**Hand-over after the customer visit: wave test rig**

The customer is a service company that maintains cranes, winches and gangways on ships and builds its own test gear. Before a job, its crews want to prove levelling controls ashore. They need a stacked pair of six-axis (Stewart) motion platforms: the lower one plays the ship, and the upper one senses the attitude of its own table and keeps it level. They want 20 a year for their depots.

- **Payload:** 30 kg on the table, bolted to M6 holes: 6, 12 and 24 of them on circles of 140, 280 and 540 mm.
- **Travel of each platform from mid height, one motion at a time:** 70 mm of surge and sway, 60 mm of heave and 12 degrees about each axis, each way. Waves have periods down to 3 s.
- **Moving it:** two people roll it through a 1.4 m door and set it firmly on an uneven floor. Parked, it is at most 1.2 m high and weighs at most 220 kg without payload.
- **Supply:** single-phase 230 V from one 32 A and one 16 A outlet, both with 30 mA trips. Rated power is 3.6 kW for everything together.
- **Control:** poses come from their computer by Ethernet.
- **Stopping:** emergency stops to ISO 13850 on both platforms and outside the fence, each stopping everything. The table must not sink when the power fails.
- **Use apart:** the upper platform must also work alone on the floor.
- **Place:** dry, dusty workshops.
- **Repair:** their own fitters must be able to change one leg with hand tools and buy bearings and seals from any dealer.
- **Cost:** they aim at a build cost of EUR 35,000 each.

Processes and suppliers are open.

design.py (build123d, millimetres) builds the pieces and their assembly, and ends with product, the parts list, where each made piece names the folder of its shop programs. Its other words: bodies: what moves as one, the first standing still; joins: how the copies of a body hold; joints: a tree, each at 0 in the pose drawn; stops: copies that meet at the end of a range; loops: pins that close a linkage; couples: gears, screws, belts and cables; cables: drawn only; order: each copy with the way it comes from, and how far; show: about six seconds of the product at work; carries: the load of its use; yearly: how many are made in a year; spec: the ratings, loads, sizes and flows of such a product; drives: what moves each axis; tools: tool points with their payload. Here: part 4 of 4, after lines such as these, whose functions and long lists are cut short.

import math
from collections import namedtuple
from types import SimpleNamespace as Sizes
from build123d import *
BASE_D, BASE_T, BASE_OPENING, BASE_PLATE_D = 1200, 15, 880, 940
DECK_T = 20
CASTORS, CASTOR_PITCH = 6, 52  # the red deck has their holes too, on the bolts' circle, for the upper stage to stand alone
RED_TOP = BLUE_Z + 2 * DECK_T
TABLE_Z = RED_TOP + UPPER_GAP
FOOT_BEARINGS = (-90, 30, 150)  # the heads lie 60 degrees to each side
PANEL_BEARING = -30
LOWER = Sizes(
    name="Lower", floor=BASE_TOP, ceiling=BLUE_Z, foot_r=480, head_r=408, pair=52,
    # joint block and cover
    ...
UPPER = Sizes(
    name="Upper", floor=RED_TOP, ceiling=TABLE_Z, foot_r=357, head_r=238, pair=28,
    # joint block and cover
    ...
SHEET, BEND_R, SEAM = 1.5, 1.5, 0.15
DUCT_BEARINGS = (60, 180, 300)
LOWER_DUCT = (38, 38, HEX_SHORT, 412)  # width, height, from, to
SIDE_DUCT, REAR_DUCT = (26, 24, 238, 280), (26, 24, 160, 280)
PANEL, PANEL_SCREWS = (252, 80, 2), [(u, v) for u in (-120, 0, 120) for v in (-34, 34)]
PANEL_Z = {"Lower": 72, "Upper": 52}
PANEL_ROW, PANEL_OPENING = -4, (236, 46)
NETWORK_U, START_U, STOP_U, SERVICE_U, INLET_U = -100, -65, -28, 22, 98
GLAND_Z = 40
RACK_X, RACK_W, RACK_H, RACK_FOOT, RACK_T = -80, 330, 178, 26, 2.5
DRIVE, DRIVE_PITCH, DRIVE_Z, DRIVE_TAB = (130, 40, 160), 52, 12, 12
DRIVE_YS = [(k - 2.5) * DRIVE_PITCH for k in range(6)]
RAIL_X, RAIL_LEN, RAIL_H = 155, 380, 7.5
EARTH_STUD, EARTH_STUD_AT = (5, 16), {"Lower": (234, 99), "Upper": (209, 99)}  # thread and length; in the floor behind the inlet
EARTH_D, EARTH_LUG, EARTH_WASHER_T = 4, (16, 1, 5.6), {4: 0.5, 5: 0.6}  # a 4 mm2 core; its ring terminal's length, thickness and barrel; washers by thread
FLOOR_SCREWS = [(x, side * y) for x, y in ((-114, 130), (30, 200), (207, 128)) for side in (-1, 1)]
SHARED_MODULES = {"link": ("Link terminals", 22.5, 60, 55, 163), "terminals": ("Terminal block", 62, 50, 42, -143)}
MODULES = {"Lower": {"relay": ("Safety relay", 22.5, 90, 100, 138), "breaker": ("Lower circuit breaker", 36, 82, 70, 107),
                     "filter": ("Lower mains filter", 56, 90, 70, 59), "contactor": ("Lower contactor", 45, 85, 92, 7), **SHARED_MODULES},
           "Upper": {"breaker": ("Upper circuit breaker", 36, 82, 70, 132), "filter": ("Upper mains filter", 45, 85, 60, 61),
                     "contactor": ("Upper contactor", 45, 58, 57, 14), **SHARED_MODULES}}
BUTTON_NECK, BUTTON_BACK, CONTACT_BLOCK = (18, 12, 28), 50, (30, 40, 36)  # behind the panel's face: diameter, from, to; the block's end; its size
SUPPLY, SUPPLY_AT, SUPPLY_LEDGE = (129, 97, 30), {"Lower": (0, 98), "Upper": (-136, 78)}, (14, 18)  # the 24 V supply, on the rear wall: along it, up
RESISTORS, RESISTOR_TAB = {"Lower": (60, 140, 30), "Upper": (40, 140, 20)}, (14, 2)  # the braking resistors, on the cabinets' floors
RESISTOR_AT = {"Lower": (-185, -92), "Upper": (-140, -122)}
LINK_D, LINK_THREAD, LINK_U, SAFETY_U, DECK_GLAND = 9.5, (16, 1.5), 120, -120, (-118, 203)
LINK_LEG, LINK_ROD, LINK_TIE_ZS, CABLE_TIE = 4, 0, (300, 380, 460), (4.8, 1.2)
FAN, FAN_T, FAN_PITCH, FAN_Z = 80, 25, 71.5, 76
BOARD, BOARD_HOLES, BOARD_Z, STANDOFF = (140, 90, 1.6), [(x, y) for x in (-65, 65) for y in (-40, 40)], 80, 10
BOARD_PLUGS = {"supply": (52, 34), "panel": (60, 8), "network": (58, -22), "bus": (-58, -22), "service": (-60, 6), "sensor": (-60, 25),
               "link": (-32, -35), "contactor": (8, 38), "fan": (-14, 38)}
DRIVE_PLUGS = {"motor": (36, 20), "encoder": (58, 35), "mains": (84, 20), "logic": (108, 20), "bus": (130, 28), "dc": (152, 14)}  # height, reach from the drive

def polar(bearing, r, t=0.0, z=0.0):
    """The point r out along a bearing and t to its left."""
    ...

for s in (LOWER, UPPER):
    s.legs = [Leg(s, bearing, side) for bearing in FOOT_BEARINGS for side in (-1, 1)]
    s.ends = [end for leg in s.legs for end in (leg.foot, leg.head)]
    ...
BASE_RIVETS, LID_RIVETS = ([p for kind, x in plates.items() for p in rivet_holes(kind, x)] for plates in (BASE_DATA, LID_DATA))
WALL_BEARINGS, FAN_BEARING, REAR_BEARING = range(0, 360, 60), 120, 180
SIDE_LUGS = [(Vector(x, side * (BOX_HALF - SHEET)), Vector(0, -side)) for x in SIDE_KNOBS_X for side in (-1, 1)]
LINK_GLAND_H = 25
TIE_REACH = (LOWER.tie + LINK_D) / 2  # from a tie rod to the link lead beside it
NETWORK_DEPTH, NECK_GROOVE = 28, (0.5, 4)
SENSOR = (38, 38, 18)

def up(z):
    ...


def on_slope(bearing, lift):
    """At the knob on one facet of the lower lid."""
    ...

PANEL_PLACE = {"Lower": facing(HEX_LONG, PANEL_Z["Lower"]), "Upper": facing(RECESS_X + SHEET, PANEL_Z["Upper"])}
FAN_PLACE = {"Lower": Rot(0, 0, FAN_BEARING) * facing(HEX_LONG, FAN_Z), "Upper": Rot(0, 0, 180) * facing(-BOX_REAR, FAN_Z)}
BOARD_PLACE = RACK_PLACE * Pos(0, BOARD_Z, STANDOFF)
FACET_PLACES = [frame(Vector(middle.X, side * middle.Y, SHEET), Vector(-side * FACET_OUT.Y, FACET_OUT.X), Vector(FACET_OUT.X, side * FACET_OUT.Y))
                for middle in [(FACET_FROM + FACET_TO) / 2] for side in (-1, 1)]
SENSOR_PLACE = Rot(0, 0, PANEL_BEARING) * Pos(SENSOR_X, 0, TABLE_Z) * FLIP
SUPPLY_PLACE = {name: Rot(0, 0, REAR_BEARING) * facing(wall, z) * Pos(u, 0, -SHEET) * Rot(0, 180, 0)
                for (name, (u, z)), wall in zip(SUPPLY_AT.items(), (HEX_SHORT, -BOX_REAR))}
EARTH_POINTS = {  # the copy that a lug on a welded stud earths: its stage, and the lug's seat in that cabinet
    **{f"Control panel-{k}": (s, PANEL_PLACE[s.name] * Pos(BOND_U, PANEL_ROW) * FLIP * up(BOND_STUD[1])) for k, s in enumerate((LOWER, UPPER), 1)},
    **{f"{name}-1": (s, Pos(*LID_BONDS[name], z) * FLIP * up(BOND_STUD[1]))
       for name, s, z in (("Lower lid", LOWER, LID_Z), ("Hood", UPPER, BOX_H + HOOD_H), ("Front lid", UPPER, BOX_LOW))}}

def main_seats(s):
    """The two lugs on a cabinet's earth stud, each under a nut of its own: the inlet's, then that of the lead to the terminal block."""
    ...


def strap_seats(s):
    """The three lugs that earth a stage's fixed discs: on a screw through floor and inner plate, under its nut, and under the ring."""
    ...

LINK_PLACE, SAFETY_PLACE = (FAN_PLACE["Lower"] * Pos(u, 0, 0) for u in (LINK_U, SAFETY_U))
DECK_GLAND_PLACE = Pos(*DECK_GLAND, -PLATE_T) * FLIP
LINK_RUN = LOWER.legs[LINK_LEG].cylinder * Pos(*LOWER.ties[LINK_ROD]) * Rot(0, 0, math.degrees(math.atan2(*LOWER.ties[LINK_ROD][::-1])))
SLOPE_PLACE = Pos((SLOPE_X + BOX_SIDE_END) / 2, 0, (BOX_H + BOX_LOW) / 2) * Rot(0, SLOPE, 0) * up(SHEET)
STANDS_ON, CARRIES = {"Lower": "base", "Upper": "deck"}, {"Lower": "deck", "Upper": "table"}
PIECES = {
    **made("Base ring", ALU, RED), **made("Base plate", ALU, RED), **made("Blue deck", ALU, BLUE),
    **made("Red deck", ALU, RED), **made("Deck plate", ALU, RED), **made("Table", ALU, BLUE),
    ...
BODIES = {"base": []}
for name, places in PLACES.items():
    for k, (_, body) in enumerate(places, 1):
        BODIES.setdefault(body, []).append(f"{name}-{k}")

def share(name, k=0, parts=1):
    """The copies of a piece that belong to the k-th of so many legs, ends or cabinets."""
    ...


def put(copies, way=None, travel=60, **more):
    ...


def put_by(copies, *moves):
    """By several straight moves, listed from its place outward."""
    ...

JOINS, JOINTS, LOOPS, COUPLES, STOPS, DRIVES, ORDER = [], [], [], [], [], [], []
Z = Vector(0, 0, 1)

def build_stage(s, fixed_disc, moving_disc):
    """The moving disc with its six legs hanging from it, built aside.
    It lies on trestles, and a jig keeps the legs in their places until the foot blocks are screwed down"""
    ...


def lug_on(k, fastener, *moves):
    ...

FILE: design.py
def main_earth(k):
    """The steps that screw the two lugs onto the k-th cabinet's earth stud."""
    moves = Z * 20, polar(PANEL_BEARING, -100), Z * 200
    return [put_by(share(f"Main earth {kind}", k, 2)[j], *moves) for j in range(2) for kind in ("lock washer", "lug", "nut")]


def strap(k):
    """The same for the three lugs of the k-th stage's earth strap."""
    fasteners = (f"Bond screw-{k + 1}", f"Earth nut-{len(EARTH_POINTS) + k + 1}", f"Strap screw-{k + 1}")
    between_legs = [Z * -100, polar(FOOT_BEARINGS[0], BASE_D / 2)] if k else [Z * -20]
    return [step for j, moves in enumerate(([Z * 20], between_legs, [Z * -20])) for step in lug_on(len(EARTH_POINTS) + 3 * k + j + 1, fasteners[j], *moves)]


def bond(copy):
    """The steps that weld a stud inside a lid or panel and screw its lug on."""
    k, way = list(EARTH_POINTS).index(copy) + 1, cabinet_way(*EARTH_POINTS[copy])
    JOINS.append([f"Bond stud-{k}", copy, "weld"])
    return [put(f"Bond stud-{k}", way, 20), *lug_on(k, f"Earth nut-{k}", way * 20)]

def fit_electrics(s, k):
    """Rack, rail and panel are built aside, then go into the cabinet."""
    def of(name):
        return share(name, k, 2)
    x = Plane(s.cabinet).x_dir
    fan_way = Plane(s.cabinet * FAN_PLACE[s.name]).z_dir
    modules = [(of(name) if kind in SHARED_MODULES else share(name))[0] for kind, (name, *_) in MODULES[s.name].items()]
    JOINS.extend([[c, of("Drive rack")[0], "press"] for c in of("Standoff") + of("Rack nut")] + [[module, of("DIN rail")[0], "snap"] for module in modules])
    JOINS.extend([c, of("Control panel")[0], "glue"] for c in of("Legend plate"))
    blocks = of("Start contact block") + of("Stop contact block")
    JOINS.extend([*pair, "snap"] for pair in zip(blocks, of("Start button") + of("Emergency stop button")))
    ORDER.extend([
        {"group": f"{s.name} rack", "steps": [put(of("Drive rack")), put(of("Standoff"), x, 20), put(of("Rack nut"), -x, 20), put(of("Controller board"), -x),
                                              put(of("Board screw"), -x, 20), put(share(f"{s.name} servo drive"), x), put(of("Drive screw"), x, DRIVE[0] + 10)]},
        {"group": f"{s.name} rail", "steps": [put(of("DIN rail")), *[put(module, Z, 40) for module in modules]]},
        {"group": f"{s.name} panel", "steps": [
            put(of("Control panel")), *bond(of("Control panel")[0]),
            put([of(name)[0] for name in ("Network socket", "Start button", "Emergency stop button", "Service socket", "Power inlet")], x, 40),
            put(of("Panel nut"), -x, 40), put(of("Socket screw"), x, 20), put(of("Socket nut"), -x, 30), put(blocks, -x, 30), put(of("Legend plate"), x, 20)]}])
    floor = of("Floor screw, thread lock")
    return [put(floor[:len(FLOOR_SCREWS)], Z, 200), *main_earth(k), *strap(k),
            *[put(c, polar(PANEL_BEARING + a, 1), 20) for c, a in zip(share(f"{s.name} grommet"), DUCT_BEARINGS)],
            put_by(("Braking resistor-1", "Upper braking resistor-1")[k], Z * 10, x * 100, Z * 210), put(of("Resistor screw"), Z, 220),
            put_by(of("Logic power supply"), x * 100, Z * 200), put(of("Supply screw"), -x, 20),
            put_by(of("Fan"), fan_way * -40, Z * 200), put(of("Fan filter"), fan_way, 40), put(of("Fan screw"), fan_way, 40), put(of("Fan nut"), -fan_way, 20),
            put(f"@{s.name} rack", Z, 200), put(of("Rack screw"), Z, 200), put_by(f"@{s.name} rail", Z * 5, x * -18, Z * 200), put(floor[len(FLOOR_SCREWS):], Z, 200),
            put(f"@{s.name} panel", x, 80), put(of("Panel screw"), x, 20)]


def cabinet_way(s, place):
    return Plane(s.cabinet * place).z_dir


# Cabinets: TIG tacks and seams, powder coated after welding with threads and earth seats masked.
# Studs and clinch nuts go in before the coat, and all leads are laid before the lids go on; the order lists neither coat nor leads
UPPER_WALLS = ["Upper wall-1", *share("Upper facet"), "Upper front-1"]
LUG_WALLS = ["Upper wall-1"] * len(SIDE_LUGS) + ["Upper facet-2", "Upper front-1", "Upper facet-1"]
JOINS += [[duct, "Lower tray-1", "weld"] for duct in share("Lower duct")] + [[c, "Lower tray-1", "press"] for c in share("Clinch nut")]
JOINS += [[c, wall, "press"] for k, wall in enumerate(("Lower tray-1", "Panel recess-1")) for c in share("Panel clinch nut", k, 2)]
JOINS += [[c, "Upper floor-1", "weld"] for c in UPPER_WALLS + share("Side duct") + ["Rear duct-1"]]
JOINS += [[facet, wall, "weld"] for facet in share("Upper facet") for wall in ("Upper wall-1", "Upper front-1")]
JOINS += [[lug, wall, "weld"] for lug, wall in zip(share("Lid lug"), LUG_WALLS)] + [["Panel recess-1", "Upper front-1", "weld"], ["Hood-1", "Rear lid-1", "weld"]]
JOINS += [["Lid plug-1", "Lower lid-1", "snap"]] + [[c, share("Lower tie rod", LINK_LEG, 6)[LINK_ROD], "tie"] for c in share("Cable tie")]
JOINS += [["Earth stud-1", "Lower tray-1", "press"], ["Earth stud-2", "Upper floor-1", "press"]] + [[c, "Blue deck-1", "press"] for c in share("Deck dowel")]
JOINS += [[*pair, "glue"] for pair in zip(share("Lower grommet") + share("Upper grommet"), [*share("Lower duct"), "Side duct-1", "Rear duct-1", "Side duct-2"])]
PANEL_WAY = polar(PANEL_BEARING, 1)
FAN_WAY, SLOPE_WAY = cabinet_way(LOWER, FAN_PLACE["Lower"]), cabinet_way(UPPER, SLOPE_PLACE)
SLOPE_WAYS = [cabinet_way(LOWER, on_slope(a, 0)) for a in WALL_BEARINGS]
ORDER += [
    {"group": "Lower cabinet", "steps": [put("Lower tray-1"), put("Earth stud-1", -Z, 20), put_by(share("Panel clinch nut", 0, 2), PANEL_WAY * -60, Z * 200),
                                         *[put(c, polar(PANEL_BEARING + a, 1)) for c, a in zip(share("Lower duct"), DUCT_BEARINGS)],
                                         *[put_by(c, way * -10, polar(PANEL_BEARING + a, -60), Z * 80) for c, a, way in zip(share("Clinch nut"), WALL_BEARINGS, SLOPE_WAYS)]]},
    {"group": "Recess", "steps": [put("Panel recess-1"), put(share("Panel clinch nut", 1, 2), -PANEL_WAY, 20)]},
    {"group": "Upper cabinet", "steps": [put("Upper floor-1"), put(share("Side duct") + ["Rear duct-1"], Z), *[put(c, Z, 150) for c in UPPER_WALLS],
                                         put("@Recess", -PANEL_WAY), put(share("Lid lug"), Z, 20), put("Earth stud-2", -Z, 20)]},
    {"group": "Rear lid", "steps": [put("Rear lid-1"), put("Hood-1", Z), *bond("Hood-1")]},
    {"group": "Lower lid", "steps": [put("Lower lid-1"), *bond("Lower lid-1"), put("Lid plug-1", Z, 20)]},
    {"group": "Front lid", "steps": [put("Front lid-1"), *bond("Front lid-1"), put(["Serial plate-1", "Maker plate-2"], Z, 20), put("Slope plate-1", SLOPE_WAY, 20),
                                     put(share("Lid rivet")[:len(LID_RIVETS)], Z, 20), put(share("Lid rivet")[len(LID_RIVETS):], SLOPE_WAY, 20)]},
    {"group": "Base plate", "steps": [put("Base plate-1"), put(["Title plate-1", "Maker plate-1", "Rating plate-1"], Z, 20), put(share("Base rivet"), Z, 20)]},
    {"group": "Deck plate", "steps": [put("Deck plate-1"), put("Link gland-2", -Z, 30)]},
]
lower_electrics, upper_electrics = fit_electrics(LOWER, 0), fit_electrics(UPPER, 1)
lower_stage, upper_stage = build_stage(LOWER, "Base ring-1", "Blue deck-1"), build_stage(UPPER, "Red deck-1", "Table-1")
ORDER += [
    put("Base ring-1"), *[put([f"Castor {part}-{k + 1}" for part in ("frame", "wheel", "foot")], -Z) for k in range(CASTORS)], put(share("Castor screw"), -Z, 90),
    put("@Base plate", Z), put(share("Plate screw", 0, 2) + ["Rim plug-1"], Z, 20), put("@Lower cabinet", Z),
    put(["Link gland-1", "Safety socket-1"], FAN_WAY, 30), put(share("Link nut"), -FAN_WAY, 30),
    *lower_electrics, put("@Lower lid", Z), *[put(f"Knob-{k + 1}", way, 20) for k, way in enumerate(SLOPE_WAYS)],
    *lower_stage, put(share("Cable tie"), in_place="tied"),
    put(share("Deck dowel"), Z, 20), put("Red deck-1", Z), put(share("Deck bolt"), Z, 50), put("@Deck plate", Z, 100), put(share("Plate screw", 1, 2), Z, 20),
    put("@Upper cabinet", Z), put("Apron screw-1", Z, 20),
    *[step for k, place in enumerate(FACET_PLACES, 1) for step in (put(f"Gland-{k}", cabinet_way(UPPER, place), 20), put_by(f"Gland nut-{k}", cabinet_way(UPPER, place) * -45, Z * 150))],
    *upper_electrics, put("@Rear lid", Z), put("@Front lid", Z), put(share("Knob")[len(SLOPE_WAYS):], Z, 20),
    *upper_stage,
]

# Each stage is fed by a 230 V cord of its own; the upper one hangs from its screw-locked plug over the deck's rim, and the outlet that feeds it
#   has a 30 mA trip. All else lies inside the cabinets
# 230 V: power inlet, circuit breaker with residual current trip, mains filter, contactor, fused terminals, six servo drives (feeds 3 x 1.5 mm2).
#   Below 25 A, the inlet's rating, wired in 4 mm2: the 400 W drives (2.8 A, 9 A peak) take 17 A together, and 54 A for the seconds of a peak.
#   Above 16 A, wired in 2.5 mm2: the 100 W drives (1.1 A, 3.5 A peak) take 7 A, and 21 A at a peak.
# Braking: the six drives of a stage share their DC link, and the first one's chopper feeds the resistor and reads its thermal switch.
#   Below 210 J a full descent, 125 W if repeated without pause; above 71 J, wherever the load stands on the table, and 57 W.
# Earth, all in 4 mm2, one core to a lug: the inlet's goes under the first nut of the stud in the cabinet's floor, and a second lug leads on to
#   the terminal block. From there a lead runs to a stud inside the panel and inside each lid, and to a screw through floor and inner plate,
#   from which a strap goes on to the base ring or the blue deck.
#   The lugs' seats and the faces on which the two decks meet are masked from paint. Each leg is earthed through its motor's lead.
# 24 V, 4.5 A: logic power supply, fed ahead of the contactor. It feeds the controller board (0.4 A with fan, lamp and sensor), the contactor's
#   coil (0.1 A), the drives' logic and brake outputs (6 x 0.45 A), and below the safety relay and all safe torque off inputs (0.35 A).
#   The board makes its own 3.3 V, 1 A.
# Motor, its earth and its brake: the drive's motor plug, by one lead of 4 x 0.75 + 2 x 0.25 mm2 (above 4 x 0.34 + 2 x 0.25).
#   Encoder: the drive's encoder plug, by a screened lead.
# Drives: EtherCAT from the board's bus socket, passed on from drive to drive. Host: the lower network socket; from outside the fence it runs
#   both stages. The boards' link plugs are joined by RS-485, 2 Mbit/s: every millisecond start, park and the lower stage's pose go up, and
#   the upper stage's state and faults come down; if the line falls silent, both stop.
#   The upper network socket serves to set that stage up. Service socket: RS-485.
# Start button and its lamp: the board's panel plug. Fan: the board's fan plug. Attitude sensor: the upper board's sensor plug, RS-485.
# Stop: one loop of two channels runs from the safety relay through both stop buttons and the safety socket, which takes the fence's gate switch,
#   an outside stop button and the reset. When it opens, two of the relay's contacts cut both safe torque off channels of all twelve drives
#   (logic plugs), and two the coils of both contactors, which the boards' contactor plugs feed; the spring brakes fall in.
#   The relay resets only if both contactors' mirror contacts have closed. Each button's third contact is read by its board.
# Link lead, eight twisted pairs of 0.25 mm2 in an earthed screen, between the two cabinets' link terminals: upper button 4, safe torque off 3,
#   coil 2, mirror contact 2, RS-485 and its common 3, spare 2.
# A lead of several cores, with its plug, is drawn as one cable
CABLES = []


def cable(d, finish, *stops):
    """Through stops (body, point, direction); a direction left open points from the stop before to the one after."""
    through = []
    for k, (body, point, way) in enumerate(stops):
        way = way or (stops[k + 1][1] - point).normalized() + (point - stops[k - 1][1]).normalized()
        through.append([body, [round(v, 2) for v in point], [round(v, 3) for v in way.normalized()]])
    CABLES.append({"d": d, "finish": finish, "through": through})


def stops_in(body, place):
    """Gives stops from a body's own frame."""
    def stop(point, way=None):
        return body, (place * Pos(*point)).position, way and (place * Pos(*way)).position - place.position
    return stop


Y_WAY, Z_WAY = (0, 1, 0), (0, 0, 1)
DRIVE_FACE_X, MAINS_LANE_X, REAR_LANE_X = RACK_X + RACK_T + DRIVE[0], 104, -113
SIDE_LANE_Y, OUTER_LANE_Y, LANE_PITCH = 186, 203, 4.5
LEG_LANES = {"motor": (-98, 172, {1: 21, 2: 10}), "encoder": (-107, 181, {1: 72, 2: 78})}  # behind the rack, beside it, and the height by the drives passed
LEAD_BEND, PATCH_PLUG = 3.5, 28  # radius of a fixed lead's bends, in diameters; a booted RJ45 plug behind its socket
MAINS, LOW_VOLTS, DATA, EARTH, FLEX = (f"{colour} rubber" for colour in ("grey", "blue", "purple", "yellow", "black"))


def laid(stop, d, *corners):
    """The stops of a lead that runs straight from corner to corner, and round each in an arc."""
    points = [Vector(corner) for corner in corners]
    runs = [b - a for a, b in zip(points, points[1:])]
    ways = [run.normalized() for run in runs]
    halves = [math.radians(a.get_angle(b)) / 2 for a, b in zip(ways, ways[1:])]
    wanted = [0, *(LEAD_BEND * d * math.tan(half) for half in halves), 0]
    room = [min(1, run.length / (wanted[k] + wanted[k + 1] + 1e-9)) for k, run in enumerate(runs)]
    found = [(points[0], ways[0])]
    for k, half in enumerate(halves):
        corner, before, after, reach = points[k + 1], ways[k], ways[k + 1], wanted[k + 1] * min(room[k:k + 2])
        middle = [(corner + (after - before).normalized() * reach * math.tan(half / 2), before + after)] if half > math.radians(23) else []
        found += [(corner - before * reach, before), *middle, (corner + after * reach, after)]
    found.append((points[-1], ways[-1]))
    return [stop(tuple(point), tuple(way)) for k, (point, way) in enumerate(found) if k == 0 or (point - found[k - 1][0]).length > 3]


def plug_at(y, plug):
    z, reach = DRIVE_PLUGS[plug]
    return Vector(DRIVE_FACE_X + reach, y, SHEET + z)


def into(y, plug, d):
    """The last two corners of a lead to a drive."""
    return [plug_at(y, plug) + (LEAD_BEND * d, 0, 0), plug_at(y, plug)]


def wire_legs(s):
    """Each lead arches from its motor and drops to the duct on the cabinet's side of the forks, 4 or more from them and the posts in all poses."""
    body = STANDS_ON[s.name]
    inside = stops_in(body, s.cabinet)
    for k, leg in enumerate(s.legs):
        motor, radial = (stops_in(f"{s.name.lower()} {k + 1} cylinder", place) for place in (leg.cylinder, up(s.floor) * Rot(0, 0, leg.bearing)))
        inward, bearing = round(leg.foot.across.dot(leg.foot.pin_way)), (leg.bearing - PANEL_BEARING) % 360
        drive_y = DRIVE_YS[(1, 0, 5, 4, 3, 2)[k]]
        sign, passed = math.copysign(1, drive_y), round((DRIVE_YS[-1] - abs(drive_y)) / DRIVE_PITCH)
        t = leg.side * (LOWER_DUCT if s is LOWER else SIDE_DUCT)[0] / 5
        for (plug, (x, y, lanes)), d, plug_z, z, (*arch, drop_r), turn_r in zip(LEG_LANES.items(), s.cable_d, s.plug_z[::-1], s.duct_z, s.loops, s.turn_rs):
            corner, socket = into(drive_y, plug, d)
            if bearing == REAR_BEARING:
                way = [(x, -t, z), (x, sign * y, z), (corner.X, sign * y, lanes[passed])]
            else:
                way = [polar(bearing, turn_r, t, z)]
            way += [(corner.X, drive_y + sign * 45, lanes[passed])] if passed else []
            cable(d, FLEX, motor((inward * s.plug[0] / 2, 4.5 - s.motor_w / 2 - s.plug[1], plug_z), (inward, 0, 0)),
                  *[radial((r, leg.side * across, height)) for r, across, height in arch],
                  *laid(inside, d, *down_to(polar(bearing, drop_r, t, z), z + LEAD_BEND * d), *way, corner, socket))


def terminal(s, kind, side, shift=0):
    """On the rear (-1) or the front (1) shoulder of a module."""
    _, _, length, height, y = MODULES[s.name][kind]
    return Vector(RAIL_X + side * 0.39 * length, y + shift, SHEET + RAIL_H + 0.65 * height)


def at_height(point, z):
    return Vector(point.X, point.Y, z)


def down_to(point, z):
    return [at_height(point, z), point]


def from_lug(seat, d, *outs):
    """Points in line with the barrel of the lug on this seat, so far out from its end."""
    return [(seat * Pos(0, EARTH_LUG[0] + out, EARTH_WASHER_T[d] + EARTH_LUG[2] / 2)).position for out in outs]


def wire_cabinet(s):
    body, low = STANDS_ON[s.name], s is LOWER
    inside, board = stops_in(body, s.cabinet), stops_in(body, s.cabinet * BOARD_PLACE)
    stop = "relay" if low else "link"  # where this stage joins the stop circuit
    top, bend = PANEL_Z[s.name] + PANEL_ROW + 52, LEAD_BEND * 4  # over the modules; the radius of a thin lead

    def lead(d, finish, *corners):
        cable(d, finish, *laid(inside, d, *corners))

    def of(*place):
        return terminal(s, *place)

    def bridge(d, finish, first, second, z):
        lead(d, finish, of(*first), at_height(of(*first), z), *down_to(of(*second), z))

    def behind_rack(start, lane, y, z):
        """Into one of the lanes behind the rack, and along it."""
        x = REAR_LANE_X - LANE_PITCH * lane
        return [start, (x, start.Y, start.Z), (x, y, z)]

    def from_board(plug, y, z, lane=0, pin=0):
        u, v = BOARD_PLUGS[plug]
        if plug in ("network", "bus"):
            start = (BOARD_PLACE * Pos(math.copysign(BOARD[0] / 2, u), v, 10)).position
            return [start, start + (0, math.copysign(PATCH_PLUG + bend, y), 0), (start.X, y, z)]
        return behind_rack((BOARD_PLACE * Pos(u, v + pin, BOARD[2] + 5)).position, lane, y, z)

    def from_supply(height, y, z, lane):
        return behind_rack((SUPPLY_PLACE[s.name] * Pos((SUPPLY_LEDGE[0] - SUPPLY[0]) / 2, height, SUPPLY_LEDGE[1])).position, lane, y, z)

    def behind(u, v, depth):
        return (PANEL_PLACE[s.name] * Pos(u, PANEL_ROW + v, PANEL[2] - depth)).position

    def to_block(u, z):
        return down_to(behind(u, CONTACT_BLOCK[1] / 2, BUTTON_BACK - 6), z)

    def to_socket(point, z, straight=0):
        return [*down_to(point - (straight + bend, 0, 0), z), point]
    # mains
    inlet, z = behind(INLET_U, 4, 20), top + 20 if low else top - 1
    lead(6, MAINS, inlet, inlet - (26 if low else 21, 0, 0), at_height(inlet - ((16, 24, 0) if low else (21, 0, 0)), z), *down_to(of("breaker", 1, 14), z))
    bridge(6, MAINS, ("breaker", -1), ("filter", -1), 82)
    bridge(6, MAINS, ("filter", 1, -6), ("contactor", 1, -8), top - 18)
    bridge(6, MAINS, ("contactor", -1, -14), ("terminals", -1, 27), top - 22)
    lead(5, MAINS, *from_supply(36, SIDE_LANE_Y, top + 2, 3), (RAIL_X - 5, SIDE_LANE_Y, top + 2), (RAIL_X - 5, 110, top - 6), *down_to(of("filter", 1, 8), top - 12))
    for k, y in enumerate(DRIVE_YS):
        start, z = of("terminals", -1, 13 - 8 * k), plug_at(y, "mains").Z + 7 * k
        lane = [(MAINS_LANE_X, max(start.Y + 45, DRIVE_YS[0] + 12), z), (MAINS_LANE_X, y - 45, z)] if k > 1 else []
        lead(6, MAINS, start, at_height(start, z), *lane, *(into(y, "mains", 6) if k else [plug_at(y, "mains")]))
    # earth
    pin, (first, second) = behind(INLET_U, -5, 20), (from_lug(seat, EARTH_STUD[0], 0, bend) for seat in main_seats(s))
    lead(EARTH_D, EARTH, pin, at_height(first[1], pin.Z), *first[::-1])
    corner = Vector(second[0].X, of("terminals", 1, 27).Y, second[0].Z)
    lead(EARTH_D, EARTH, second[0], corner, at_height(corner, 68), *down_to(of("terminals", 1, 27), 68))
    above, below, ring = (from_lug(seat, 4, 0, bend, 70) for seat in strap_seats(s))
    lead(EARTH_D, EARTH, above[0], above[2], at_height(above[2], 56), *down_to(of("terminals", 1, 9), 56))
    lead(EARTH_D, EARTH, *below[:2], ring[0] + (ring[1] - ring[0]) * (6 if low else 3), ring[0])
    for copy, (stage, seat) in EARTH_POINTS.items():
        if stage is s:
            shift, *corners = BOND_LOOPS[copy]
            lead(EARTH_D, EARTH, *from_lug(seat, 4, 0, bend), *corners, *down_to(of("terminals", 1, shift), corners[-1][2]))
    # drives
    for plug, finish in (("logic", LOW_VOLTS), ("bus", DATA), ("dc", MAINS)):
        for a, b in zip(DRIVE_YS, DRIVE_YS[1:]):
            lead(4, finish, *into(a + 5, plug, 4)[::-1], *into(b - 5, plug, 4))
    logic, bus = (into(DRIVE_YS[-1] + 5, plug, 4) for plug in ("logic", "bus"))
    feed, safe = ([point + (0, 0, dz) for point in logic] for dz in (3, -3))
    lead(4, LOW_VOLTS, *from_supply(0, SIDE_LANE_Y - 8, feed[0].Z, 2), (feed[0].X, SIDE_LANE_Y - 8, feed[0].Z), *feed)
    lead(4, DATA, *from_board("bus", SIDE_LANE_Y - 8, bus[0].Z), (bus[0].X, SIDE_LANE_Y - 8, bus[0].Z), *bus)
    (x, y), (_, length, height), d = RESISTOR_AT[s.name], RESISTORS[s.name], 6 if low else 4
    resistor, dc = Vector(x + 10, y - length / 2 + RESISTOR_TAB[0], SHEET + height / 2), into(DRIVE_YS[0] - 5, "dc", d)
    lead(d, MAINS, resistor, resistor - (0, 24, 0), (-90, -OUTER_LANE_Y, 50), (20, -OUTER_LANE_Y, top + 20), (dc[0].X, 10 - SIDE_LANE_Y, top + 26), *dc)
    # board and panel
    start, end = from_supply(18, 0, 0, 2), from_board("supply", 0, 0, 2)
    lead(4, LOW_VOLTS, start[0], *([] if low else [start[1], end[1]]), end[0])
    for plug, lane, finish, z, end in (("network", 0, DATA, top - 20, to_socket(behind(NETWORK_U, 0, NETWORK_DEPTH), top - 20, PATCH_PLUG)),
                                       ("panel", 0, LOW_VOLTS, top - 12, to_block(START_U, top - 12)), ("panel", 1, LOW_VOLTS, top - 7, to_block(STOP_U - 10, top - 7)),
                                       ("service", 3, DATA, top - 2, to_socket(behind(SERVICE_U, 0, 20), top - 2))):
        x, pin = RAIL_X - 4 + (z - top + 20) * 0.7, 5 * lane - 2.5 if plug == "panel" else 0
        over_rail = [(x, -SIDE_LANE_Y, z), *([] if plug == "network" else [(x, end[0].Y - 40, z)])]
        lead(4, finish, *from_board(plug, -SIDE_LANE_Y, z, lane, pin), *over_rail, *end)
    lead(4, DATA, *from_board("link", SIDE_LANE_Y + 2, 78, 1), (of("link", 1).X, SIDE_LANE_Y + 14, 78), *down_to(of("link", 1, 7), 78))
    # stop circuit
    lead(4, LOW_VOLTS, *from_board("contactor", SIDE_LANE_Y + 2, 94), (of(stop, 1).X, SIDE_LANE_Y + 6, 94), *down_to(of(stop, 1, 8 if low else -1), 94))
    lead(4, LOW_VOLTS, *to_block(STOP_U + 5, top + 2)[::-1], (RAIL_X + 10, 40, top + 2), (RAIL_X + 10, 110, top + 2), *down_to(of(stop, 1, -9), top))
    bridge(4, LOW_VOLTS, (stop, -1, -9), ("contactor", -1, 12), top - 4)
    lead(4, LOW_VOLTS, of(stop, -1, -4), at_height(of(stop, -1, -4), safe[0].Z), *safe)
    fan, (x, y) = stops_in(body, s.cabinet * FAN_PLACE[s.name]), BOARD_PLUGS["fan"]
    for shift, finish in ((-1.25, "red rubber"), (1.25, "black rubber")):
        detour = [inside((shift - 140, 150, 124), Y_WAY)] if low else []
        cable(1.6, finish, board((x + shift, y, BOARD[2] + 5), Z_WAY), *detour, fan((shift + (0 if low else 16 - FAN / 2), FAN / 2 - 1, -SHEET - FAN_T), Z_WAY))
    if low:
        lead(4, LOW_VOLTS, *from_supply(-18, SIDE_LANE_Y - 6, 86, 4), (60, SIDE_LANE_Y - 6, 90), *down_to(of(stop, -1, 2), 100))
        bridge(6, LOW_VOLTS, (stop, 1, 0), ("link", -1, -7), top + 12)
        lead(6, LOW_VOLTS, *[(SAFETY_PLACE * up(-z)).position for z in (12, 50)], (85, OUTER_LANE_Y, top + 12), *down_to(of(stop, -1, 8), top + 12))
    else:
        gland, sensor = FACET_PLACES[0] * Pos(0, GLAND_Z - SHEET, 0), stops_in("table", SENSOR_PLACE)
        way_out = [(gland * up(z)).position for z in (-22, 22)]
        cable(4, FLEX, *laid(inside, 4, *from_board("sensor", -OUTER_LANE_Y + 8, 72, 4), (RAIL_X - 10, -OUTER_LANE_Y + 8, 72), *down_to(way_out[0], 72), way_out[1]),
              *[inside(point) for point in SENSOR_LOOP], sensor((0, -SENSOR[1] / 2, SENSOR[2] / 2), Y_WAY))


def wire_link():
    """A free loop at each end of the leg gives the slack for the lower stage's whole travel."""
    below, above = stops_in("base", LOWER.cabinet), stops_in("deck", UPPER.cabinet)
    leg, past_cap = (stops_in(f"lower {LINK_LEG + 1} cylinder", place) for place in (LINK_RUN, UPPER.cabinet))
    wall, deck = ([(place * up(z)).position for z in (LINK_GLAND_H, -depth)] for place, depth in ((LINK_PLACE, 58), (DECK_GLAND_PLACE, 122)))
    cable(LINK_D, FLEX,
          *laid(below, LINK_D, *down_to(terminal(LOWER, "link", -1, 5), 146)[::-1], (60, OUTER_LANE_Y, 146), (-120, OUTER_LANE_Y - 22, 146), *wall[::-1]),
          *[below(point) for point in LINK_LOOPS[0]], *[leg((TIE_REACH, 0, z), Z_WAY) for z in LINK_TIE_ZS],
          past_cap(LINK_LOOPS[1][0]), *[above(point) for point in LINK_LOOPS[1][1:]],
          *laid(above, LINK_D, *deck, (75, OUTER_LANE_Y, deck[1].Z), *down_to(terminal(UPPER, "link", -1, 6), deck[1].Z)))


BOND_LOOPS = {  # the place along the terminal block, and corners; the lids' leads are long enough to lift a lid and reach its nut
    "Control panel-1": (17, (222, 40, 20), (222, -126, 20), (215, -126, 62)),
    "Control panel-2": (17, (204, 20, 19), (203, -126, 20), (203, -126, 62)),
    "Lower lid-1": (-5, (150, -90, 180), (210, -148, 150), (210, -148, 80)),
    "Hood-1": (-15, (62, -165, 186), (62, -165, 92), (115, -178, 88), (148, -178, 66)),
    "Front lid-1": (-3, (200, -60, 100), (207, -146, 76)),
}
SENSOR_LOOP = [(231, -207, 62), (222, -186, 92), (196, -155, 122), (140, -112, 148), (96, -126, 208), (76, -130, 268), (80, -104, 335), (104, -60, 374),
               (146, -28, 380), (154, 20, 380), (128, 52, 380)]  # the bight round the sensor gives the slack for the upper stage's travel
LINK_LOOPS = ([(-335, 252, 50), (-410, 250, 78), (-436, 226, 149)], [(-300, 342, -141), (-212, 374, -85), (-128, 264, -167), (-71, 218, -136)])
for s in (LOWER, UPPER):
    wire_legs(s)
    wire_cabinet(s)
wire_link()


def strokes(s, pose):
    """How far each leg of a stage runs out to give its moving disc this place, seen from the disc that it stands on."""
    return {f"{s.name.lower()} {k} leg.slide": round(((pose * Pos(leg.head.centre)).position - leg.foot.centre).length - leg.length, 1) for k, leg in enumerate(s.legs, 1)}


# About mid stroke each stage shifts 80 or tilts 15 degrees in any direction. The end joints have the angle for every mix of six strokes;
# the controller refuses those that would lay a leg on a cabinet. Legs and discs can trap a hand, so the platform runs inside a fence
LOWER_HEAVE, UPPER_HEAVE = 110, 76  # mid stroke


def within_stroke(s, pose):
    """The strokes for this place, raised or lowered by the few millimetres that a full tilt needs to keep every leg inside its stroke."""
    tries = (strokes(s, up(side * lift) * pose) for lift in range(20) for side in (1, -1))
    return next(found for found in tries if all(0 <= out <= s.stroke for out in found.values()))


def wave(heave=0, roll=0, pitch=0, yaw=0, surge=0, sway=0):
    """The lower stage plays the ship; the upper one turns the other way and keeps the table level."""
    def about(z, turn):
        return up(z) * turn * up(-z)
    turn = Rot(roll, pitch, yaw)
    ship = Pos(surge, sway, LOWER_HEAVE + heave) * about(RED_TOP, turn)
    table = Pos(-surge, -sway, UPPER_HEAVE - heave) * about(TABLE_Z, turn.inverse())
    return {"move": within_stroke(LOWER, ship) | within_stroke(UPPER, table), "seconds": 0.7}


product = {
    "name": "Double-deck 6DOF wave compensation platform (stacked Stewart motion platforms)",
    "yearly": 20,
    "pieces": PIECES,
    "bodies": BODIES,
    "joins": JOINS,
    "joints": JOINTS,
    "loops": LOOPS,
    "couples": COUPLES,
    "stops": STOPS,
    "drives": DRIVES,
    "tools": [{"on": "Table-1", "at": [0, 0, TABLE_Z + DECK_T], "payload_kg": 30}],
    "carries": [{"on": ["Table-1"], "newtons": 300}],
    "cables": CABLES,
    "order": ORDER,
    "show": [wave(), wave(roll=15), wave(pitch=15), wave(roll=-15), wave(pitch=-15), wave(heave=45, yaw=10), wave(heave=-40, surge=35, sway=20),
             {"move": strokes(LOWER, Location()) | strokes(UPPER, Location()), "seconds": 1}],
    "spec": {"size": [BASE_D, BASE_D, TABLE_Z + DECK_T], "grams": 190000, "volts": 230, "watts": 3600},  # the mass is an estimate; the power is that of both stages' leads together
}
